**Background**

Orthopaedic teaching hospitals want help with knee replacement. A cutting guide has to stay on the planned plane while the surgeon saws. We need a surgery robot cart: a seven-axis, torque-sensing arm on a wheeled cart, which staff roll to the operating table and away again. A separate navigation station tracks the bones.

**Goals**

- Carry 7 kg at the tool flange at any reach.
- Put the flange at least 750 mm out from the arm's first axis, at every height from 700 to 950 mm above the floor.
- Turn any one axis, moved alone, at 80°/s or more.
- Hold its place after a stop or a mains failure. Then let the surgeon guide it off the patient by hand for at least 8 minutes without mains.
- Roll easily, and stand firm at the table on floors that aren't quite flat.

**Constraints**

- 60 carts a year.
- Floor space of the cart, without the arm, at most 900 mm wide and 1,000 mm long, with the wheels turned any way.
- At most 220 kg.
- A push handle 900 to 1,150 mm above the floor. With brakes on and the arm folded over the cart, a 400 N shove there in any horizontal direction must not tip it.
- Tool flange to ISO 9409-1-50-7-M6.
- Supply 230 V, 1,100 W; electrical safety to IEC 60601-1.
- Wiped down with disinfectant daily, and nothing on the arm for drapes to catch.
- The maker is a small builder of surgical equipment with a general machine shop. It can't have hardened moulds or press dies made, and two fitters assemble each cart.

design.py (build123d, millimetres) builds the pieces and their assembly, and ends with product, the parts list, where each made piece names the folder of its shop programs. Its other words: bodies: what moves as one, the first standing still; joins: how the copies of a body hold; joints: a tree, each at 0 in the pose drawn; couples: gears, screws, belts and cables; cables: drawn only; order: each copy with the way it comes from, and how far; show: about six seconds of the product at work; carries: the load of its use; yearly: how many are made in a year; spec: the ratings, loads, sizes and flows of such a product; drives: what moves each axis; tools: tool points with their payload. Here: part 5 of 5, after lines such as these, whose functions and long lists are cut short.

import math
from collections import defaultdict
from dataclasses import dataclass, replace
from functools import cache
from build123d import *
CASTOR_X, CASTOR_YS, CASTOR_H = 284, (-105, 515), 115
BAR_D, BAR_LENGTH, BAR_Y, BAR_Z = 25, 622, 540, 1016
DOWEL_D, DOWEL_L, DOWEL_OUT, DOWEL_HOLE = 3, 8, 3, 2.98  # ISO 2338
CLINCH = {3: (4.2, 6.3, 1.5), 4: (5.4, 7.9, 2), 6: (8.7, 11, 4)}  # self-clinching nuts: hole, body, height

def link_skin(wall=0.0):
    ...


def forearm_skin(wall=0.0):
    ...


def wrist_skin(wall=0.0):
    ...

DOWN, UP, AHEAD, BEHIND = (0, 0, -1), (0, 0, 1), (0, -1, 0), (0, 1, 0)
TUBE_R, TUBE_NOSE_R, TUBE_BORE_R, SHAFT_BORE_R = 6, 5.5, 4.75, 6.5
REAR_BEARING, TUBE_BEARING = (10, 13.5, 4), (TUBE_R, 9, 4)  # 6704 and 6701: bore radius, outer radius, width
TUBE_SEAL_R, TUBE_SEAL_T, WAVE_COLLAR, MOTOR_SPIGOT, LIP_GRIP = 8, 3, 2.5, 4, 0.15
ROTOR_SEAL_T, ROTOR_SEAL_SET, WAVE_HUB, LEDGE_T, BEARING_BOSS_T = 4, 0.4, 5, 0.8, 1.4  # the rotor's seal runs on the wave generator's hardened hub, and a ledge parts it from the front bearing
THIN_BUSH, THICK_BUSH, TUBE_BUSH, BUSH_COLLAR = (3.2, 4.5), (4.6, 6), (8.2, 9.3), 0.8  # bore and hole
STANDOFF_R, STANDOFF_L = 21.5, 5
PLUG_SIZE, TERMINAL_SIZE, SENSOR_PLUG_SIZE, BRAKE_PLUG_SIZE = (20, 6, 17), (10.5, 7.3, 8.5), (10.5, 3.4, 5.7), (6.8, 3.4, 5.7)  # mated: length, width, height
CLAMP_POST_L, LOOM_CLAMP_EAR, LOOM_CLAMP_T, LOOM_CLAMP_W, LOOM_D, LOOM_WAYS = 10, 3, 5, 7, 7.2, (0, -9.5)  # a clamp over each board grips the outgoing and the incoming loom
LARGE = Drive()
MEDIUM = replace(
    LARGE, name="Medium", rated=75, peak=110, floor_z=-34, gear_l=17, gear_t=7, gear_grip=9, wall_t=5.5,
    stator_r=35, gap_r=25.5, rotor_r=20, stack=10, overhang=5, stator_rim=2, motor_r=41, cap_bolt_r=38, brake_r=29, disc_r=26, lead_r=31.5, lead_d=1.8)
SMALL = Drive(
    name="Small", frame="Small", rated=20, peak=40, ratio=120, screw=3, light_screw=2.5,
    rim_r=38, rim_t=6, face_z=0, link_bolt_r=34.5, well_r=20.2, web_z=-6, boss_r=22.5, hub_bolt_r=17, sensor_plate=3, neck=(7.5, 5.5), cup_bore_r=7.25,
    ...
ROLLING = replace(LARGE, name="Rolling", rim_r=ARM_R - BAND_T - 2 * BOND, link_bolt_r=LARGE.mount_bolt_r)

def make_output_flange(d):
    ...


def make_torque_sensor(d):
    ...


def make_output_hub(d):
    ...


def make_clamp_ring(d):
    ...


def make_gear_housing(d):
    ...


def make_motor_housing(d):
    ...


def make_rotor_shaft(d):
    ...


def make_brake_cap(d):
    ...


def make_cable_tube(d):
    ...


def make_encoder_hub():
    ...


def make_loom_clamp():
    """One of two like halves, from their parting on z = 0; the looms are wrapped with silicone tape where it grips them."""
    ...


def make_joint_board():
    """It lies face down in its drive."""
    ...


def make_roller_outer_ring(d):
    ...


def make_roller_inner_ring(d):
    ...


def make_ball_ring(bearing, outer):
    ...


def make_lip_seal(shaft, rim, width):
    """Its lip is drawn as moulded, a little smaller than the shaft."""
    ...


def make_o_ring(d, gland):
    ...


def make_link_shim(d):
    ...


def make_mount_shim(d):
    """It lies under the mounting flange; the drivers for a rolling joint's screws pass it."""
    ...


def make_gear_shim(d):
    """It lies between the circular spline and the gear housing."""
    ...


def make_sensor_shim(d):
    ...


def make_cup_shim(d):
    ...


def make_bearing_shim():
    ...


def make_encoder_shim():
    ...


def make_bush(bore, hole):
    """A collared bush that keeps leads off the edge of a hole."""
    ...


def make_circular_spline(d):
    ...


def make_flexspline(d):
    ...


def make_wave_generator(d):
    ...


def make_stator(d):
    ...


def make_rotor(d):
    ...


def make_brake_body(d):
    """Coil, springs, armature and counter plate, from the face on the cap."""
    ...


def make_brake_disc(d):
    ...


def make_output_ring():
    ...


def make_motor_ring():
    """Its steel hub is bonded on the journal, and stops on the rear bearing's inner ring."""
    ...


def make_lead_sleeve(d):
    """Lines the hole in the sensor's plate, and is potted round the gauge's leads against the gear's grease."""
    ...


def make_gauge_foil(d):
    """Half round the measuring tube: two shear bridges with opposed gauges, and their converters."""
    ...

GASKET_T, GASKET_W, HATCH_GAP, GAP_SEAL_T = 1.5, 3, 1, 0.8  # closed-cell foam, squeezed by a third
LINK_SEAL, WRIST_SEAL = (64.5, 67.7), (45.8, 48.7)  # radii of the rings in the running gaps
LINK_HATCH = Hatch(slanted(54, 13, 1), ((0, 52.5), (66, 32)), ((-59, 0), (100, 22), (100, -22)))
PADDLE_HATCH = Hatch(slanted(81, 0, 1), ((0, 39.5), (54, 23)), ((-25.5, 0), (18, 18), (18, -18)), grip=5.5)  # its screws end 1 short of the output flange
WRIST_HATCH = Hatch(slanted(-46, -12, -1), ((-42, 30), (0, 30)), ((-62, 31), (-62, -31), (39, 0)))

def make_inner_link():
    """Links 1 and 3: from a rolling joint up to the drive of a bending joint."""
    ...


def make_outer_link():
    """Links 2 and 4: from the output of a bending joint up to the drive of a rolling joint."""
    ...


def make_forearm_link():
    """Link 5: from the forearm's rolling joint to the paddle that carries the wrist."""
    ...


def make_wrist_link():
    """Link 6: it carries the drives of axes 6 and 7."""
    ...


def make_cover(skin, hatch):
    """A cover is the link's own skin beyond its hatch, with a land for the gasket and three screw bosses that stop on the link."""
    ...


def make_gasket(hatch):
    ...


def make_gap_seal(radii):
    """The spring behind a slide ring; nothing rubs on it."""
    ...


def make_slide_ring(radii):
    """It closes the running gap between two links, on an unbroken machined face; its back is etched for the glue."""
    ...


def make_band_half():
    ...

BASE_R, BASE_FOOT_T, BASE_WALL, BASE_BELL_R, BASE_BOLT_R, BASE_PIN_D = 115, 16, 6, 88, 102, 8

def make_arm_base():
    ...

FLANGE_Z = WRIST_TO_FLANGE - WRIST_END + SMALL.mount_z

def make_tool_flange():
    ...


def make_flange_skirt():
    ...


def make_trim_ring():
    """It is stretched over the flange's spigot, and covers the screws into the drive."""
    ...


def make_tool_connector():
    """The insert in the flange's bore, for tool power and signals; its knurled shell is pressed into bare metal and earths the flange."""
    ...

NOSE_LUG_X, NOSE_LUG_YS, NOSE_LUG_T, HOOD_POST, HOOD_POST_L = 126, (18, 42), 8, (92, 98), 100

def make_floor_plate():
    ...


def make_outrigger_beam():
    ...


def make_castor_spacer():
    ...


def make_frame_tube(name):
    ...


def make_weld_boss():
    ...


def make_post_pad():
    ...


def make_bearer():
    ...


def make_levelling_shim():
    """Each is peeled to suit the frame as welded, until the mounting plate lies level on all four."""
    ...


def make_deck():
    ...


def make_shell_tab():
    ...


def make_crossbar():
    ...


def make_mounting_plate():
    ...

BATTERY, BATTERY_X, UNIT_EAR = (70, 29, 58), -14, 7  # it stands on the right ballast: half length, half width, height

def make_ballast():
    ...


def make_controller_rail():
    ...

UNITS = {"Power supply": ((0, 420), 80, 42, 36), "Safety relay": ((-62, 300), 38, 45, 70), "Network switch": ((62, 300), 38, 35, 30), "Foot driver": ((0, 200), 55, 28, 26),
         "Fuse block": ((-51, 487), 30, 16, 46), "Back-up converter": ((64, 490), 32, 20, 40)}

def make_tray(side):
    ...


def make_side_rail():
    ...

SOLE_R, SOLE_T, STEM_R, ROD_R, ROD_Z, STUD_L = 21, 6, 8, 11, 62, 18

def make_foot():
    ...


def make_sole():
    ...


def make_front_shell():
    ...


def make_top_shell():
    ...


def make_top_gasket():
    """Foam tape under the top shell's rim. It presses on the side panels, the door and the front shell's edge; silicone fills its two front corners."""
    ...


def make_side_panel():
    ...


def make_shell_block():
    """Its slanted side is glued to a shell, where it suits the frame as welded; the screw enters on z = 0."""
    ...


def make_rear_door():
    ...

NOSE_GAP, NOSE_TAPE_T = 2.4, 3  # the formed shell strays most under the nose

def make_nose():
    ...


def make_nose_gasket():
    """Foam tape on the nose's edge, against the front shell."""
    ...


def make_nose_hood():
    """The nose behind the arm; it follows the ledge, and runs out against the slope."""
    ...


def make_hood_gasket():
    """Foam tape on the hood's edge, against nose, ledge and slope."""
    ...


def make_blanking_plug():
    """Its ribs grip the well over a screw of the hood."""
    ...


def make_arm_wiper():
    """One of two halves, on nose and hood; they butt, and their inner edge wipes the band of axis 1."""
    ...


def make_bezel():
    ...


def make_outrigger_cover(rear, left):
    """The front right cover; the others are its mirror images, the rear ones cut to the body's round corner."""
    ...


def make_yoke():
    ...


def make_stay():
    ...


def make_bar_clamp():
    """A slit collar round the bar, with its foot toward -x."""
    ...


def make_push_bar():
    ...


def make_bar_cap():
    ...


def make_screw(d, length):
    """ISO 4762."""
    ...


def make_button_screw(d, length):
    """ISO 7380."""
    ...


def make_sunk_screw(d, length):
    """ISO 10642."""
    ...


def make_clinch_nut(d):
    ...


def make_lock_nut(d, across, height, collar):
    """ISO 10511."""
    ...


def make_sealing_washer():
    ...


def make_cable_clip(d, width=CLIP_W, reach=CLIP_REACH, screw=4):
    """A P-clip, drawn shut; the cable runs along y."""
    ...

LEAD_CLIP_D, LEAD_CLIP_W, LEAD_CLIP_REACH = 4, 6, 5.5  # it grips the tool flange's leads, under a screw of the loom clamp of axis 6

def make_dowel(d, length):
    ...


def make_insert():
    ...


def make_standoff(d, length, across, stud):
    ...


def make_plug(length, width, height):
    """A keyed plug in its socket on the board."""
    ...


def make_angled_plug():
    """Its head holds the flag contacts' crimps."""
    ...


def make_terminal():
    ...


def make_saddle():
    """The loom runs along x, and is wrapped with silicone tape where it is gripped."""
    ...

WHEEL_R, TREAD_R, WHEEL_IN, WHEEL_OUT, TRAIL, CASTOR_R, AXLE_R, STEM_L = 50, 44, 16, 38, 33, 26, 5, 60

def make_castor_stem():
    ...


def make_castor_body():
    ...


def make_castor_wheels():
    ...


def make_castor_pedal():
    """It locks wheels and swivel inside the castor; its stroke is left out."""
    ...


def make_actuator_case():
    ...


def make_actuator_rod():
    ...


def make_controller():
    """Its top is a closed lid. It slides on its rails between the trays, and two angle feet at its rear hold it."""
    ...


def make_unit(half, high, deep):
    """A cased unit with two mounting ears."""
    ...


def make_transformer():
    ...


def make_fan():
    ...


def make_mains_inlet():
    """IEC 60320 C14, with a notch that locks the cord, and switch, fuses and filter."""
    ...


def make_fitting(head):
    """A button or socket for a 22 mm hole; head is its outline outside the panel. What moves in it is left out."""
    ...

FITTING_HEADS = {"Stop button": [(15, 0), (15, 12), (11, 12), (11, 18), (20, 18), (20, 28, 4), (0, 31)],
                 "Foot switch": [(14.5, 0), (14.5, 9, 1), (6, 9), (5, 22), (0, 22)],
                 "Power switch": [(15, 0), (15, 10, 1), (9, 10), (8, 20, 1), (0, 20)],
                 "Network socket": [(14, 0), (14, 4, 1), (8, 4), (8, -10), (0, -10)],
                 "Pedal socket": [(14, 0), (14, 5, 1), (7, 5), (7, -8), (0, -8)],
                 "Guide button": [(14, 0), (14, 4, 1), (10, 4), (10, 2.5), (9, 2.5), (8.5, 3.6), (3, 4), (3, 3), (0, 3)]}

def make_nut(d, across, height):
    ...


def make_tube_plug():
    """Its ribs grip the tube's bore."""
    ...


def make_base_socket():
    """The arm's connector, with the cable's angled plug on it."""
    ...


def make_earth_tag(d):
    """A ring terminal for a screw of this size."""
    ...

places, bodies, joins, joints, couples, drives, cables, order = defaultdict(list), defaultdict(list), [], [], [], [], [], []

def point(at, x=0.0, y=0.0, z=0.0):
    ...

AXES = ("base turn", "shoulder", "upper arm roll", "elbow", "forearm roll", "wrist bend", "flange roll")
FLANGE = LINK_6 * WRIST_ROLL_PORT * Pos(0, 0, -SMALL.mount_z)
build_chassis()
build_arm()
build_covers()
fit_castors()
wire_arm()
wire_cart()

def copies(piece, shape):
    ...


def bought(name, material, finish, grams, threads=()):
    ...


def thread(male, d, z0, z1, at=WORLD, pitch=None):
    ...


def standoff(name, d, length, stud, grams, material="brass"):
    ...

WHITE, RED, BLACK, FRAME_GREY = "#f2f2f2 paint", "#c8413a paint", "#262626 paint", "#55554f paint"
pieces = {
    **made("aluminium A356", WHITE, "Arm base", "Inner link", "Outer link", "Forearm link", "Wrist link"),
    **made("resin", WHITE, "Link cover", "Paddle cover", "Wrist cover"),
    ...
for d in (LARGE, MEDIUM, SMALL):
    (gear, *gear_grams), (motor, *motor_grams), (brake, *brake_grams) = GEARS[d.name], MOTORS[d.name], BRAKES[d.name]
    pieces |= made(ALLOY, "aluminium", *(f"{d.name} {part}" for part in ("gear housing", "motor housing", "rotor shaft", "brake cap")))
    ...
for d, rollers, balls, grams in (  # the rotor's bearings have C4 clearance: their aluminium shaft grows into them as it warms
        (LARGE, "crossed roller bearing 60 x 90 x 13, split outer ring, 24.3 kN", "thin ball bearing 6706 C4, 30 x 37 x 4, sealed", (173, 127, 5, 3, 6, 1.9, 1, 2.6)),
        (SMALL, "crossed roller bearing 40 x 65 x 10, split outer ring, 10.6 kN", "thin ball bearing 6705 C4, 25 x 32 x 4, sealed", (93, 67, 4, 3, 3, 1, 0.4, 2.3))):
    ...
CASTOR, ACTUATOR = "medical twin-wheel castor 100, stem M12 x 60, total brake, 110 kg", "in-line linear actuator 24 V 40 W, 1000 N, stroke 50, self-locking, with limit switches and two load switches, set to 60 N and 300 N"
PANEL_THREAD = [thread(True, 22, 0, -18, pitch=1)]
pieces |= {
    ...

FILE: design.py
    "Hood standoff": standoff("steel spacer bolt M8, 100 long, stud 14", 8, HOOD_POST_L, 14, 115, "steel"),
    "Dowel 3x8": {"bought": "ISO2338 3x8"}, "Dowel 8x20": {"bought": "ISO2338 8x20"}, "Insert M4": {"bought": "INSERT M4x8"},
    **{f"Lock nut M{d}": {"bought": f"ISO10511 M{d}"} for d in (4, 6)}, **{f"Clinch nut M{d}": {"bought": f"CLINCH M{d}"} for d in CLINCH},
    **{f"Cable clip {d}": bought(f"nylon P-clip {d} mm, 10 wide, M4, black", "PA6", "black plastic", 0.6) for d in (4, 5, 7)},
    "Levelling shim": bought("peelable shim washer 11 x 26 x 1, in leaves of 0.05", "stainless steel", "stainless steel", 3.4),
    "Blanking plug": bought("ribbed EPDM blanking plug for a 14 mm hole", "rubber EPDM", "#c8413a rubber", 0.6),
    **{name: bought(f"self-adhesive closed-cell EPDM foam tape {t} thick, {length} long", "foam", "white foam", grams)
       for name, t, length, grams in (("Top gasket", GASKET_T, 1380, 1.7), ("Nose gasket", NOSE_TAPE_T, 730, 1.3), ("Hood gasket", GASKET_T, 1150, 1))},
    "Tube plug": bought("ribbed end plug for 40 x 40 x 3 tube", "LDPE", "black plastic", 7),
    "Castor stem": bought(CASTOR, "steel", "zinc steel", 150, [thread(True, 12, CASTOR_H + 25, CASTOR_H + STEM_L)]),
    "Castor body": bought(CASTOR, "PA6", "white plastic", 300), "Castor pedal": bought(CASTOR, "PA6", "#a9a89e plastic", 20),
    "Castor wheels": bought(CASTOR, "PA6 with polyurethane treads", "#2e2e2e plastic", 380),
    "Actuator case": bought(ACTUATOR, "aluminium", FRAME_GREY, 800),
    "Actuator rod": bought(ACTUATOR, "nitrided steel", "blackened steel", 250, [thread(False, 10, ROD_Z + 4, ROD_Z + STUD_L + 5)]),
    "Controller": bought("robot controller, 19 inch 4U, 230 V 1 kVA, 48 V 15 A drive bus, fused, with brake chopper, safe cut-off and a 48 V back-up input", "sheet steel", "dark grey paint", 23000),
    "Transformer": bought("medical isolation transformer 230 V to 230 V, 1.2 kVA, with inrush limiter and thermal fuse", "steel and copper", "black plastic", 9500),
    "Power supply": bought("enclosed medical uninterruptible power supply 230 V to 24 V, 240 W, with charger, remote on-off input, shutdown timer and deep-discharge cut-off", "aluminium", "aluminium", 750),
    "Battery": bought("LiFePO4 battery pack 25.6 V 3 Ah 15 A, with protection board, thermistor, fuse and plug", "PC", "black plastic", 850),
    "Fuse block": bought("six-way fuse block 32 V, with blade fuses 10 A, 5 A, 3 A and three of 1 A", "PA6 V0", "black plastic", 70),
    "Back-up converter": bought("quarter-brick DC converter 24 V to 48 V, 200 W, in a finned case, with output diode", "aluminium", "aluminium", 160),
    "Safety relay": bought("configurable two-channel safety relay 24 V 2 W, with instant and delayed contacts 6 A", "PC", "yellow plastic", 250),
    "Network switch": bought("isolated 5-port Ethernet switch 24 V 3 W", "sheet steel", "blue paint", 180),
    "Foot driver": bought("two-channel DC motor driver 24 V 5 A", "aluminium", "black paint", 150),
    "Fan": bought("fan 80 x 25, 24 V 2 W, with filter", "PBT-GF30", "black plastic", 85),
    "Mains inlet": bought("locking IEC C14 inlet 250 V 10 A with blade terminals, two-pole switch, two fuses T 6.3 A and filter", "PA6 V0", "black plastic", 110),
    "Stop button": bought("emergency stop button 22 mm, two NC contacts, plug-in terminals", "PC", "red plastic", 45, PANEL_THREAD),
    "Foot switch": bought("selector switch 22 mm, up-off-down, springs back to off, 24 V, plug-in terminals", "PC", "black plastic", 30, PANEL_THREAD),
    "Power switch": bought("selector switch 22 mm, off-on, 24 V, plug-in terminals", "PC", "black plastic", 30, PANEL_THREAD),
    "Network socket": bought("RJ45 panel socket 22 mm", "PA6", "black plastic", 20, PANEL_THREAD),
    "Pedal socket": bought("circular panel socket 22 mm, 4 poles, plug-in terminals", "brass", "nickel", 35, PANEL_THREAD),
    "Guide button": bought("flat push button 22 mm, 24 V", "stainless steel", "#55554f stainless steel", 40, PANEL_THREAD),
    "Panel nut": bought("panel nut M22 x 1", "brass", "nickel", 8, [thread(False, 22, 0, 4, pitch=1)]),
    "Base socket": bought("flanged hybrid connector M23 with angled plug, 48 V 30 A", "zinc", "nickel", 160),
    "Earth tag M6": bought("crimp ring terminal M6, 2.5 mm2", "copper", "tin", 2), "Earth tag M3": bought("crimp ring terminal M3, 0.75 mm2", "copper", "tin", 0.4),
    # Every screw, stud and castor stem without a lock nut is set with thread locker, which also seals the holes that are tapped through
    **{name: {"bought": {"Screw": "ISO4762", "Button": "ISO7380", "Sunk": "ISO10642"}[name.split()[0]] + name[name.rindex(" "):]} for name in places if "crew M" in name}}
pieces["Sunk screw M3x8"]["finish"] = WHITE


if __name__ == "__main__":
    assembly = Compound(children=[
        *copies("Floor plate", make_floor_plate()),  # Floor plate
        *copies("Outrigger beam", make_outrigger_beam()),  # Outrigger beam
        *copies("Actuator case", make_actuator_case()),  # Actuator case
        *copies("Actuator rod", make_actuator_rod()),  # Actuator rod
        *copies("Foot", make_foot()),  # Foot
        *copies("Sole", make_sole()),  # Sole
        *copies("Ballast", make_ballast()),  # Ballast
        *copies("Controller rail", make_controller_rail()),  # Controller rail
        *copies("Earth tag M6", make_earth_tag(6)),  # Earth tag M6
        *copies("Cable clip 4", make_cable_clip(4)),  # Cable clip 4
        *copies("Control tray", make_tray(1)),  # Control tray
        *copies("Clinch nut M4", make_clinch_nut(4)),  # Clinch nut M4
        *copies("Mains tray", make_tray(-1)),  # Mains tray
        *copies("Clinch nut M6", make_clinch_nut(6)),  # Clinch nut M6
        *copies("Rear beam", make_frame_tube("Rear beam")),  # Rear beam
        *copies("Spine", make_frame_tube("Spine")),  # Spine
        *copies("Weld boss", make_weld_boss()),  # Weld boss
        *copies("Front strut", make_frame_tube("Front strut")),  # Front strut
        *copies("Front post", make_frame_tube("Front post")),  # Front post
        *copies("Rear post", make_frame_tube("Rear post")),  # Rear post
        *copies("Post pad", make_post_pad()),  # Post pad
        *copies("Stringer", make_frame_tube("Stringer")),  # Stringer
        *copies("Shell tab", make_shell_tab()),  # Shell tab
        *copies("Bearer", make_bearer()),  # Bearer
        *copies("Deck upright", make_frame_tube("Deck upright")),  # Deck upright
        *copies("Deck", make_deck()),  # Deck
        *copies("Crossbar", make_crossbar()),  # Crossbar
        *copies("Tube plug", make_tube_plug()),  # Tube plug
        *copies("Power supply", make_unit(*UNITS["Power supply"][1:])),  # Power supply
        *copies("Safety relay", make_unit(*UNITS["Safety relay"][1:])),  # Safety relay
        *copies("Network switch", make_unit(*UNITS["Network switch"][1:])),  # Network switch
        *copies("Foot driver", make_unit(*UNITS["Foot driver"][1:])),  # Foot driver
        *copies("Fuse block", make_unit(*UNITS["Fuse block"][1:])),  # Fuse block
        *copies("Back-up converter", make_unit(*UNITS["Back-up converter"][1:])),  # Back-up converter
        *copies("Transformer", make_transformer()),  # Transformer
        *copies("Cable clip 5", make_cable_clip(5)),  # Cable clip 5
        *copies("Cable clip 7", make_cable_clip(7)),  # Cable clip 7
        *copies("Controller", make_controller()),  # Controller
        *copies("Battery", make_unit(*BATTERY)),  # Battery
        *copies("Levelling shim", make_levelling_shim()),  # Levelling shim
        *copies("Mounting plate", make_mounting_plate()),  # Mounting plate
        *copies("Dowel 8x20", make_dowel(BASE_PIN_D, 20)),  # Dowel 8x20
        *copies("Base socket", make_base_socket()),  # Base socket
        *copies("Arm base", make_arm_base()),  # Arm base
        *copies("Link seal", make_gap_seal(LINK_SEAL)),  # Link seal
        *copies("Large rotor shaft", make_rotor_shaft(LARGE)),  # Large rotor shaft
        *copies("Large rotor", make_rotor(LARGE)),  # Large rotor
        *copies("Large brake cap", make_brake_cap(LARGE)),  # Large brake cap
        *copies("Large brake", make_brake_body(LARGE)),  # Large brake
        *copies("Large brake disc", make_brake_disc(LARGE)),  # Large brake disc
        *copies("Rear bearing outer ring", make_ball_ring(REAR_BEARING, True)),  # Rear bearing outer ring
        *copies("Rear bearing inner ring", make_ball_ring(REAR_BEARING, False)),  # Rear bearing inner ring
        *copies("Bearing shim", make_bearing_shim()),  # Bearing shim
        *copies("Tube seal", make_lip_seal(TUBE_R, TUBE_SEAL_R, TUBE_SEAL_T)),  # Tube seal
        *copies("Thick bush", make_bush(*THICK_BUSH)),  # Thick bush
        *copies("Thin bush", make_bush(*THIN_BUSH)),  # Thin bush
        *copies("Large cup shim", make_cup_shim(LARGE)),  # Large cup shim
        *copies("Large sensor shim", make_sensor_shim(LARGE)),  # Large sensor shim
        *copies("Large mount shim", make_mount_shim(LARGE)),  # Large mount shim
        *copies("Large gear shim", make_gear_shim(LARGE)),  # Large gear shim
        *copies("Tube bush", make_bush(*TUBE_BUSH)),  # Tube bush
        *copies("Board standoff", make_standoff(2.5, STANDOFF_L, 5, 6)),  # Board standoff
        *copies("Rolling output flange", make_output_flange(ROLLING)),  # Rolling output flange
        *copies("Large output flange", make_output_flange(LARGE)),  # Large output flange
        *copies("Large output hub", make_output_hub(LARGE)),  # Large output hub
        *copies("Large cable tube", make_cable_tube(LARGE)),  # Large cable tube
        *copies("Large flexspline", make_flexspline(LARGE)),  # Large flexspline
        *copies("Large roller bearing outer ring", make_roller_outer_ring(LARGE)),  # Large roller bearing outer ring
        *copies("Large roller bearing inner ring", make_roller_inner_ring(LARGE)),  # Large roller bearing inner ring
        *copies("Large motor housing", make_motor_housing(LARGE)),  # Large motor housing
        *copies("Large stator", make_stator(LARGE)),  # Large stator
        *copies("Large front bearing outer ring", make_ball_ring(LARGE.front_bearing, True)),  # Large front bearing outer ring
        *copies("Large front bearing inner ring", make_ball_ring(LARGE.front_bearing, False)),  # Large front bearing inner ring
        *copies("Large wave generator", make_wave_generator(LARGE)),  # Large wave generator
        *copies("Large circular spline", make_circular_spline(LARGE)),  # Large circular spline
        *copies("Large gear housing", make_gear_housing(LARGE)),  # Large gear housing
        *copies("Large clamp ring", make_clamp_ring(LARGE)),  # Large clamp ring
        *copies("Large lip seal", make_lip_seal(LARGE.boss_r, *LARGE.seal)),  # Large lip seal
        *copies("Large rotor seal", make_lip_seal(*LARGE.front_bearing[:2], ROTOR_SEAL_T)),  # Large rotor seal
        *copies("Large clamp O-ring", make_o_ring(LARGE, "clamp")),  # Large clamp O-ring
        *copies("Large motor O-ring", make_o_ring(LARGE, "motor")),  # Large motor O-ring
        *copies("Large torque sensor", make_torque_sensor(LARGE)),  # Large torque sensor
        *copies("Large gauge foil", make_gauge_foil(LARGE)),  # Large gauge foil
        *copies("Large lead sleeve", make_lead_sleeve(LARGE)),  # Large lead sleeve
        *copies("Motor encoder ring", make_motor_ring()),  # Motor encoder ring
        *copies("Output encoder ring", make_output_ring()),  # Output encoder ring
        *copies("Encoder hub", make_encoder_hub()),  # Encoder hub
        *copies("Encoder shim", make_encoder_shim()),  # Encoder shim
        *copies("Tube bearing outer ring", make_ball_ring(TUBE_BEARING, True)),  # Tube bearing outer ring
        *copies("Tube bearing inner ring", make_ball_ring(TUBE_BEARING, False)),  # Tube bearing inner ring
        *copies("Rolling link shim", make_link_shim(ROLLING)),  # Rolling link shim
        *copies("Large link shim", make_link_shim(LARGE)),  # Large link shim
        *copies("Joint board", make_joint_board()),  # Joint board
        *copies("Angled harness plug", make_angled_plug()),  # Angled harness plug
        *copies("Straight harness plug", make_plug(*PLUG_SIZE)),  # Straight harness plug
        *copies("Sensor plug", make_plug(*SENSOR_PLUG_SIZE)),  # Sensor plug
        *copies("Motor terminal", make_terminal()),  # Motor terminal
        *copies("Brake plug", make_plug(*BRAKE_PLUG_SIZE)),  # Brake plug
        *copies("Clamp post", make_standoff(2.5, CLAMP_POST_L, 5, 5)),  # Clamp post
        *copies("Loom clamp", make_loom_clamp()),  # Loom clamp
        *copies("Lead clip", make_cable_clip(LEAD_CLIP_D, LEAD_CLIP_W, LEAD_CLIP_REACH, 2.5)),  # Lead clip
        *copies("Cable saddle", make_saddle()),  # Cable saddle
        *copies("Earth tag M3", make_earth_tag(3)),  # Earth tag M3
        *copies("Link slide ring", make_slide_ring(LINK_SEAL)),  # Link slide ring
        *copies("Wrist slide ring", make_slide_ring(WRIST_SEAL)),  # Wrist slide ring
        *copies("Dowel 3x8", make_dowel(DOWEL_D, DOWEL_L)),  # Dowel 3x8
        *copies("Inner link", make_inner_link()),  # Inner link
        *copies("Band half", make_band_half()),  # Band half
        *copies("Outer link", make_outer_link()),  # Outer link
        *copies("Link gasket", make_gasket(LINK_HATCH)),  # Link gasket
        *copies("Link cover", make_cover(link_skin, LINK_HATCH)),  # Link cover
        *copies("Sealing washer", make_sealing_washer()),  # Sealing washer
        *copies("Medium rotor shaft", make_rotor_shaft(MEDIUM)),  # Medium rotor shaft
        *copies("Medium rotor", make_rotor(MEDIUM)),  # Medium rotor
        *copies("Medium brake cap", make_brake_cap(MEDIUM)),  # Medium brake cap
        *copies("Medium brake", make_brake_body(MEDIUM)),  # Medium brake
        *copies("Medium brake disc", make_brake_disc(MEDIUM)),  # Medium brake disc
        *copies("Medium cable tube", make_cable_tube(MEDIUM)),  # Medium cable tube
        *copies("Medium flexspline", make_flexspline(MEDIUM)),  # Medium flexspline
        *copies("Medium motor housing", make_motor_housing(MEDIUM)),  # Medium motor housing
        *copies("Medium stator", make_stator(MEDIUM)),  # Medium stator
        *copies("Medium wave generator", make_wave_generator(MEDIUM)),  # Medium wave generator
        *copies("Medium circular spline", make_circular_spline(MEDIUM)),  # Medium circular spline
        *copies("Medium gear housing", make_gear_housing(MEDIUM)),  # Medium gear housing
        *copies("Forearm link", make_forearm_link()),  # Forearm link
        *copies("Wrist seal", make_gap_seal(WRIST_SEAL)),  # Wrist seal
        *copies("Wrist link", make_wrist_link()),  # Wrist link
        *copies("Small rotor shaft", make_rotor_shaft(SMALL)),  # Small rotor shaft
        *copies("Small rotor", make_rotor(SMALL)),  # Small rotor
        *copies("Small brake cap", make_brake_cap(SMALL)),  # Small brake cap
        *copies("Small brake", make_brake_body(SMALL)),  # Small brake
        *copies("Small brake disc", make_brake_disc(SMALL)),  # Small brake disc
        *copies("Small cup shim", make_cup_shim(SMALL)),  # Small cup shim
        *copies("Small sensor shim", make_sensor_shim(SMALL)),  # Small sensor shim
        *copies("Small output flange", make_output_flange(SMALL)),  # Small output flange
        *copies("Small output hub", make_output_hub(SMALL)),  # Small output hub
        *copies("Small cable tube", make_cable_tube(SMALL)),  # Small cable tube
        *copies("Small flexspline", make_flexspline(SMALL)),  # Small flexspline
        *copies("Small roller bearing outer ring", make_roller_outer_ring(SMALL)),  # Small roller bearing outer ring
        *copies("Small roller bearing inner ring", make_roller_inner_ring(SMALL)),  # Small roller bearing inner ring
        *copies("Small motor housing", make_motor_housing(SMALL)),  # Small motor housing
        *copies("Small stator", make_stator(SMALL)),  # Small stator
        *copies("Small front bearing outer ring", make_ball_ring(SMALL.front_bearing, True)),  # Small front bearing outer ring
        *copies("Small front bearing inner ring", make_ball_ring(SMALL.front_bearing, False)),  # Small front bearing inner ring
        *copies("Small wave generator", make_wave_generator(SMALL)),  # Small wave generator
        *copies("Small circular spline", make_circular_spline(SMALL)),  # Small circular spline
        *copies("Small gear housing", make_gear_housing(SMALL)),  # Small gear housing
        *copies("Small clamp ring", make_clamp_ring(SMALL)),  # Small clamp ring
        *copies("Small lip seal", make_lip_seal(SMALL.boss_r, *SMALL.seal)),  # Small lip seal
        *copies("Small rotor seal", make_lip_seal(*SMALL.front_bearing[:2], ROTOR_SEAL_T)),  # Small rotor seal
        *copies("Small clamp O-ring", make_o_ring(SMALL, "clamp")),  # Small clamp O-ring
        *copies("Small motor O-ring", make_o_ring(SMALL, "motor")),  # Small motor O-ring
        *copies("Small torque sensor", make_torque_sensor(SMALL)),  # Small torque sensor
        *copies("Small gauge foil", make_gauge_foil(SMALL)),  # Small gauge foil
        *copies("Small lead sleeve", make_lead_sleeve(SMALL)),  # Small lead sleeve
        *copies("Tool flange", make_tool_flange()),  # Tool flange
        *copies("Tool connector", make_tool_connector()),  # Tool connector
        *copies("Trim ring", make_trim_ring()),  # Trim ring
        *copies("Flange skirt", make_flange_skirt()),  # Flange skirt
        *copies("Wrist gasket", make_gasket(WRIST_HATCH)),  # Wrist gasket
        *copies("Wrist cover", make_cover(wrist_skin, WRIST_HATCH)),  # Wrist cover
        *copies("Paddle gasket", make_gasket(PADDLE_HATCH)),  # Paddle gasket
        *copies("Paddle cover", make_cover(forearm_skin, PADDLE_HATCH)),  # Paddle cover
        *copies("Front shell", make_front_shell()),  # Front shell
        *copies("Shell block", make_shell_block()),  # Shell block
        *copies("Insert M4", make_insert()),  # Insert M4
        *copies("Top shell", make_top_shell()),  # Top shell
        *copies("Nose", make_nose()),  # Nose
        *copies("Bezel", make_bezel()),  # Bezel
        *copies("Guide button", make_fitting(FITTING_HEADS["Guide button"])),  # Guide button
        *copies("Panel nut", make_nut(22, 27, 4)),  # Panel nut
        *copies("Hood standoff", make_standoff(8, HOOD_POST_L, 13, 14)),  # Hood standoff
        *copies("Nose hood", make_nose_hood()),  # Nose hood
        *copies("Top gasket", make_top_gasket()),  # Top gasket
        *copies("Nose gasket", make_nose_gasket()),  # Nose gasket
        *copies("Hood gasket", make_hood_gasket()),  # Hood gasket
        *copies("Arm wiper", make_arm_wiper()),  # Arm wiper
        *copies("Blanking plug", make_blanking_plug()),  # Blanking plug
        *copies("Push bar", make_push_bar()),  # Push bar
        *copies("Bar clamp", make_bar_clamp()),  # Bar clamp
        *copies("Bar cap", make_bar_cap()),  # Bar cap
        *copies("Yoke", make_yoke()),  # Yoke
        *copies("Stay", make_stay()),  # Stay
        *copies("Side panel", make_side_panel()),  # Side panel
        *copies("Side rail", make_side_rail()),  # Side rail
        *copies("Rear door", make_rear_door()),  # Rear door
        *copies("Clinch nut M3", make_clinch_nut(3)),  # Clinch nut M3
        *copies("Fan", make_fan()),  # Fan
        *copies("Lock nut M4", make_lock_nut(4, 7, 3.2, 1.8)),  # Lock nut M4
        *copies("Mains inlet", make_mains_inlet()),  # Mains inlet
        *copies("Lock nut M6", make_lock_nut(6, 10, 5.2, 1.8)),  # Lock nut M6
        *copies("Stop button", make_fitting(FITTING_HEADS["Stop button"])),  # Stop button
        *copies("Foot switch", make_fitting(FITTING_HEADS["Foot switch"])),  # Foot switch
        *copies("Power switch", make_fitting(FITTING_HEADS["Power switch"])),  # Power switch
        *copies("Network socket", make_fitting(FITTING_HEADS["Network socket"])),  # Network socket
        *copies("Pedal socket", make_fitting(FITTING_HEADS["Pedal socket"])),  # Pedal socket
        *copies("Front right outrigger cover", make_outrigger_cover(rear=False, left=False)),  # Front right outrigger cover
        *copies("Front left outrigger cover", make_outrigger_cover(rear=False, left=True)),  # Front left outrigger cover
        *copies("Rear right outrigger cover", make_outrigger_cover(rear=True, left=False)),  # Rear right outrigger cover
        *copies("Rear left outrigger cover", make_outrigger_cover(rear=True, left=True)),  # Rear left outrigger cover
        *copies("Castor stem", make_castor_stem()),  # Castor stem
        *copies("Castor body", make_castor_body()),  # Castor body
        *copies("Castor pedal", make_castor_pedal()),  # Castor pedal
        *copies("Castor wheels", make_castor_wheels()),  # Castor wheels
        *copies("Castor spacer", make_castor_spacer()),  # Castor spacer
        *copies("Button screw M3x8", make_button_screw(3, 8)),  # Button screw M3x8
        *copies("Button screw M4x35", make_button_screw(4, 35)),  # Button screw M4x35
        *copies("Button screw M4x8", make_button_screw(4, 8)),  # Button screw M4x8
        *copies("Button screw M5x10", make_button_screw(5, 10)),  # Button screw M5x10
        *copies("Button screw M5x12", make_button_screw(5, 12)),  # Button screw M5x12
        *copies("Button screw M6x12", make_button_screw(6, 12)),  # Button screw M6x12
        *copies("Screw M10x20", make_screw(10, 20)),  # Screw M10x20
        *copies("Screw M10x25", make_screw(10, 25)),  # Screw M10x25
        *copies("Screw M10x30", make_screw(10, 30)),  # Screw M10x30
        *copies("Screw M10x65", make_screw(10, 65)),  # Screw M10x65
        *copies("Screw M10x70", make_screw(10, 70)),  # Screw M10x70
        *copies("Screw M12x40", make_screw(12, 40)),  # Screw M12x40
        *copies("Screw M2.5x12", make_screw(2.5, 12)),  # Screw M2.5x12
        *copies("Screw M2.5x16", make_screw(2.5, 16)),  # Screw M2.5x16
        *copies("Screw M2.5x5", make_screw(2.5, 5)),  # Screw M2.5x5
        *copies("Screw M2.5x8", make_screw(2.5, 8)),  # Screw M2.5x8
        *copies("Screw M3x10", make_screw(3, 10)),  # Screw M3x10
        *copies("Screw M3x12", make_screw(3, 12)),  # Screw M3x12
        *copies("Screw M3x14", make_screw(3, 14)),  # Screw M3x14
        *copies("Screw M3x6", make_screw(3, 6)),  # Screw M3x6
        *copies("Screw M3x8", make_screw(3, 8)),  # Screw M3x8
        *copies("Screw M4x10", make_screw(4, 10)),  # Screw M4x10
        *copies("Screw M4x12", make_screw(4, 12)),  # Screw M4x12
        *copies("Screw M4x14", make_screw(4, 14)),  # Screw M4x14
        *copies("Screw M4x16", make_screw(4, 16)),  # Screw M4x16
        *copies("Screw M4x20", make_screw(4, 20)),  # Screw M4x20
        *copies("Screw M4x30", make_screw(4, 30)),  # Screw M4x30
        *copies("Screw M4x35", make_screw(4, 35)),  # Screw M4x35
        *copies("Screw M4x8", make_screw(4, 8)),  # Screw M4x8
        *copies("Screw M5x12", make_screw(5, 12)),  # Screw M5x12
        *copies("Screw M5x14", make_screw(5, 14)),  # Screw M5x14
        *copies("Screw M5x20", make_screw(5, 20)),  # Screw M5x20
        *copies("Screw M6x10", make_screw(6, 10)),  # Screw M6x10
        *copies("Screw M6x12", make_screw(6, 12)),  # Screw M6x12
        *copies("Screw M6x16", make_screw(6, 16)),  # Screw M6x16
        *copies("Screw M6x20", make_screw(6, 20)),  # Screw M6x20
        *copies("Screw M6x30", make_screw(6, 30)),  # Screw M6x30
        *copies("Screw M6x8", make_screw(6, 8)),  # Screw M6x8
        *copies("Screw M8x16", make_screw(8, 16)),  # Screw M8x16
        *copies("Sunk screw M3x8", make_sunk_screw(3, 8)),  # Sunk screw M3x8
    ])

product = {
    "name": "Orthopaedic surgery robot cart",
    "yearly": 60,
    "pieces": pieces,
    "bodies": dict(bodies),
    "joins": joins,
    # The controller sets the axes' limits, and keeps the arm off the cart. The feet reach below the floor's level for uneven floors, and each stops at 300 N, so that all four castors stay down.
    "joints": joints,
    "couples": couples,
    "drives": drives,
    "tools": [{"on": "Tool flange-1", "at": point(FLANGE, z=FLANGE_Z), "payload_kg": 7}],
    "carries": [{"on": ["Tool flange-1"], "newtons": 70}],
    # 230 V, 5 A: inlet (switch, fuses, filter) to transformer, on to controller and 24 V supply, each by three cores (grey).
    # Earth (yellow): inlet to floor plate; from there to the door and to the mains tray; from the tray to the arm's mounting plate; by the loom to every drive; from board 5 to link 5, and from board 7 to the tool flange.
    # 24 V, 10 A, from the supply, which the battery backs, to the fuse block (red). Its fuses: back-up converter 10 A, feet 5 A, brake rail 3 A, logic rail 1 A, relay with network switch 1 A, fans 1 A.
    # The power switch (black) works the supply's on-off input: off shuts the brakes, then takes every load off the battery, which still charges from the mains.
    # On battery the supply shuts down by itself once the arm has stood braked for 10 minutes, and the power switch starts it again. The controller won't start a case under half charge.
    # The fans blow in through their filters; the air leaves low in the door.
    # The relay feeds the foot driver (red), which takes the foot switch and feeds both actuators (black), whenever the brakes are shut and the stop button is out, on mains or battery.
    # Each foot stops on its 300 N switch. Its 60 N switch goes back to the relay by the same cable, and is the arm's permit to run; the arm's reach takes 120 N off a foot at most.
    # The relay also gives the base socket two 24 V rails (red): one for the boards' logic, which a stop doesn't cut, and one for the brake coils, which nothing on a board can feed.
    # 48 V, 15 A, and the RS-485 pair go from the controller to the base socket (black); the controller slows the axes together to stay within that.
    # The loom runs from board to board, axes 1 to 7: 48 V and return (red and black, 2.5 mm2), earth (yellow, 1.5 mm2), and both 24 V rails with their return and the RS-485 pair (grey, 5 x 0.25 mm2, FEP).
    # It is soldered into the board that it leaves. Its cores are threaded with their contacts crimped on, and are clicked into the plug's shell afterward.
    # Each joint board drives its motor (orange, 3 phases, up to 12 A at the joint's peak torque) and switches its brake (red). It fuses its logic at 0.25 A and its brake at 0.63 A.
    # It reads its two encoder rings itself, and the winding's thermistor by the white pair. Each sensor's serial lead (blue) goes to the next board outward, which turns with it.
    # Board 7's sensor plug gives the tool connector 12 V, 0.1 A through a switched current limiter (red and black), and takes the last sensor's data and one protected tool signal (green).
    # The guide button goes to the controller (black), the network socket by the switch (blue).
    # Stop button and pedal socket reach the relay by two channels (yellow). A stop cuts the feet and has the motors halt and hold the arm; after 0.3 s the relay opens the brake rail,
    # and after 0.5 s, with the brakes shut, the controller cuts the 48 V. A brake opens only while its motor carries the arm's and the tool's weight.
    # When the mains fails, the converter feeds the controller's back-up input from the battery (black, 48 V, 4 A), and the motors stop the arm in the same way. The surgeon can then
    # guide it off the patient by hand, weightless, while holding the pedal: 185 W at full reach, for 10 minutes from half charge. The same serves after a stop, once the button is out.
    # If the 48 V itself is lost, the bridges open and the brakes alone stop the arm; the windings are never shorted. The gears of shoulder and elbow then take 252 and 107 N m.
    "cables": cables,
    "order": order,
    "show": [
        {"move": {"base turn": -35, "shoulder": 22, "elbow": -32, "wrist bend": 55}, "seconds": 1.5},
        {"move": {"upper arm roll": 30, "forearm roll": -55, "wrist bend": 95, "flange roll": 100}, "seconds": 1.3},
        {"move": {"base turn": 30, "shoulder": 35, "upper arm roll": -25, "elbow": -55, "forearm roll": 45, "flange roll": -90}, "seconds": 2},
        {"move": dict.fromkeys(AXES, 0), "seconds": 1.7}],
    "spec": {"grams": 190000,
             "volts": 230, "watts": 1100, "mates": [["Tool flange-1", "PCD 50"]],
             "loads": [{"on": "Push bar-1", "newtons": 400, "way": AHEAD, "at": [0, BAR_Y + BAR_D / 2, BAR_Z]}]},
}
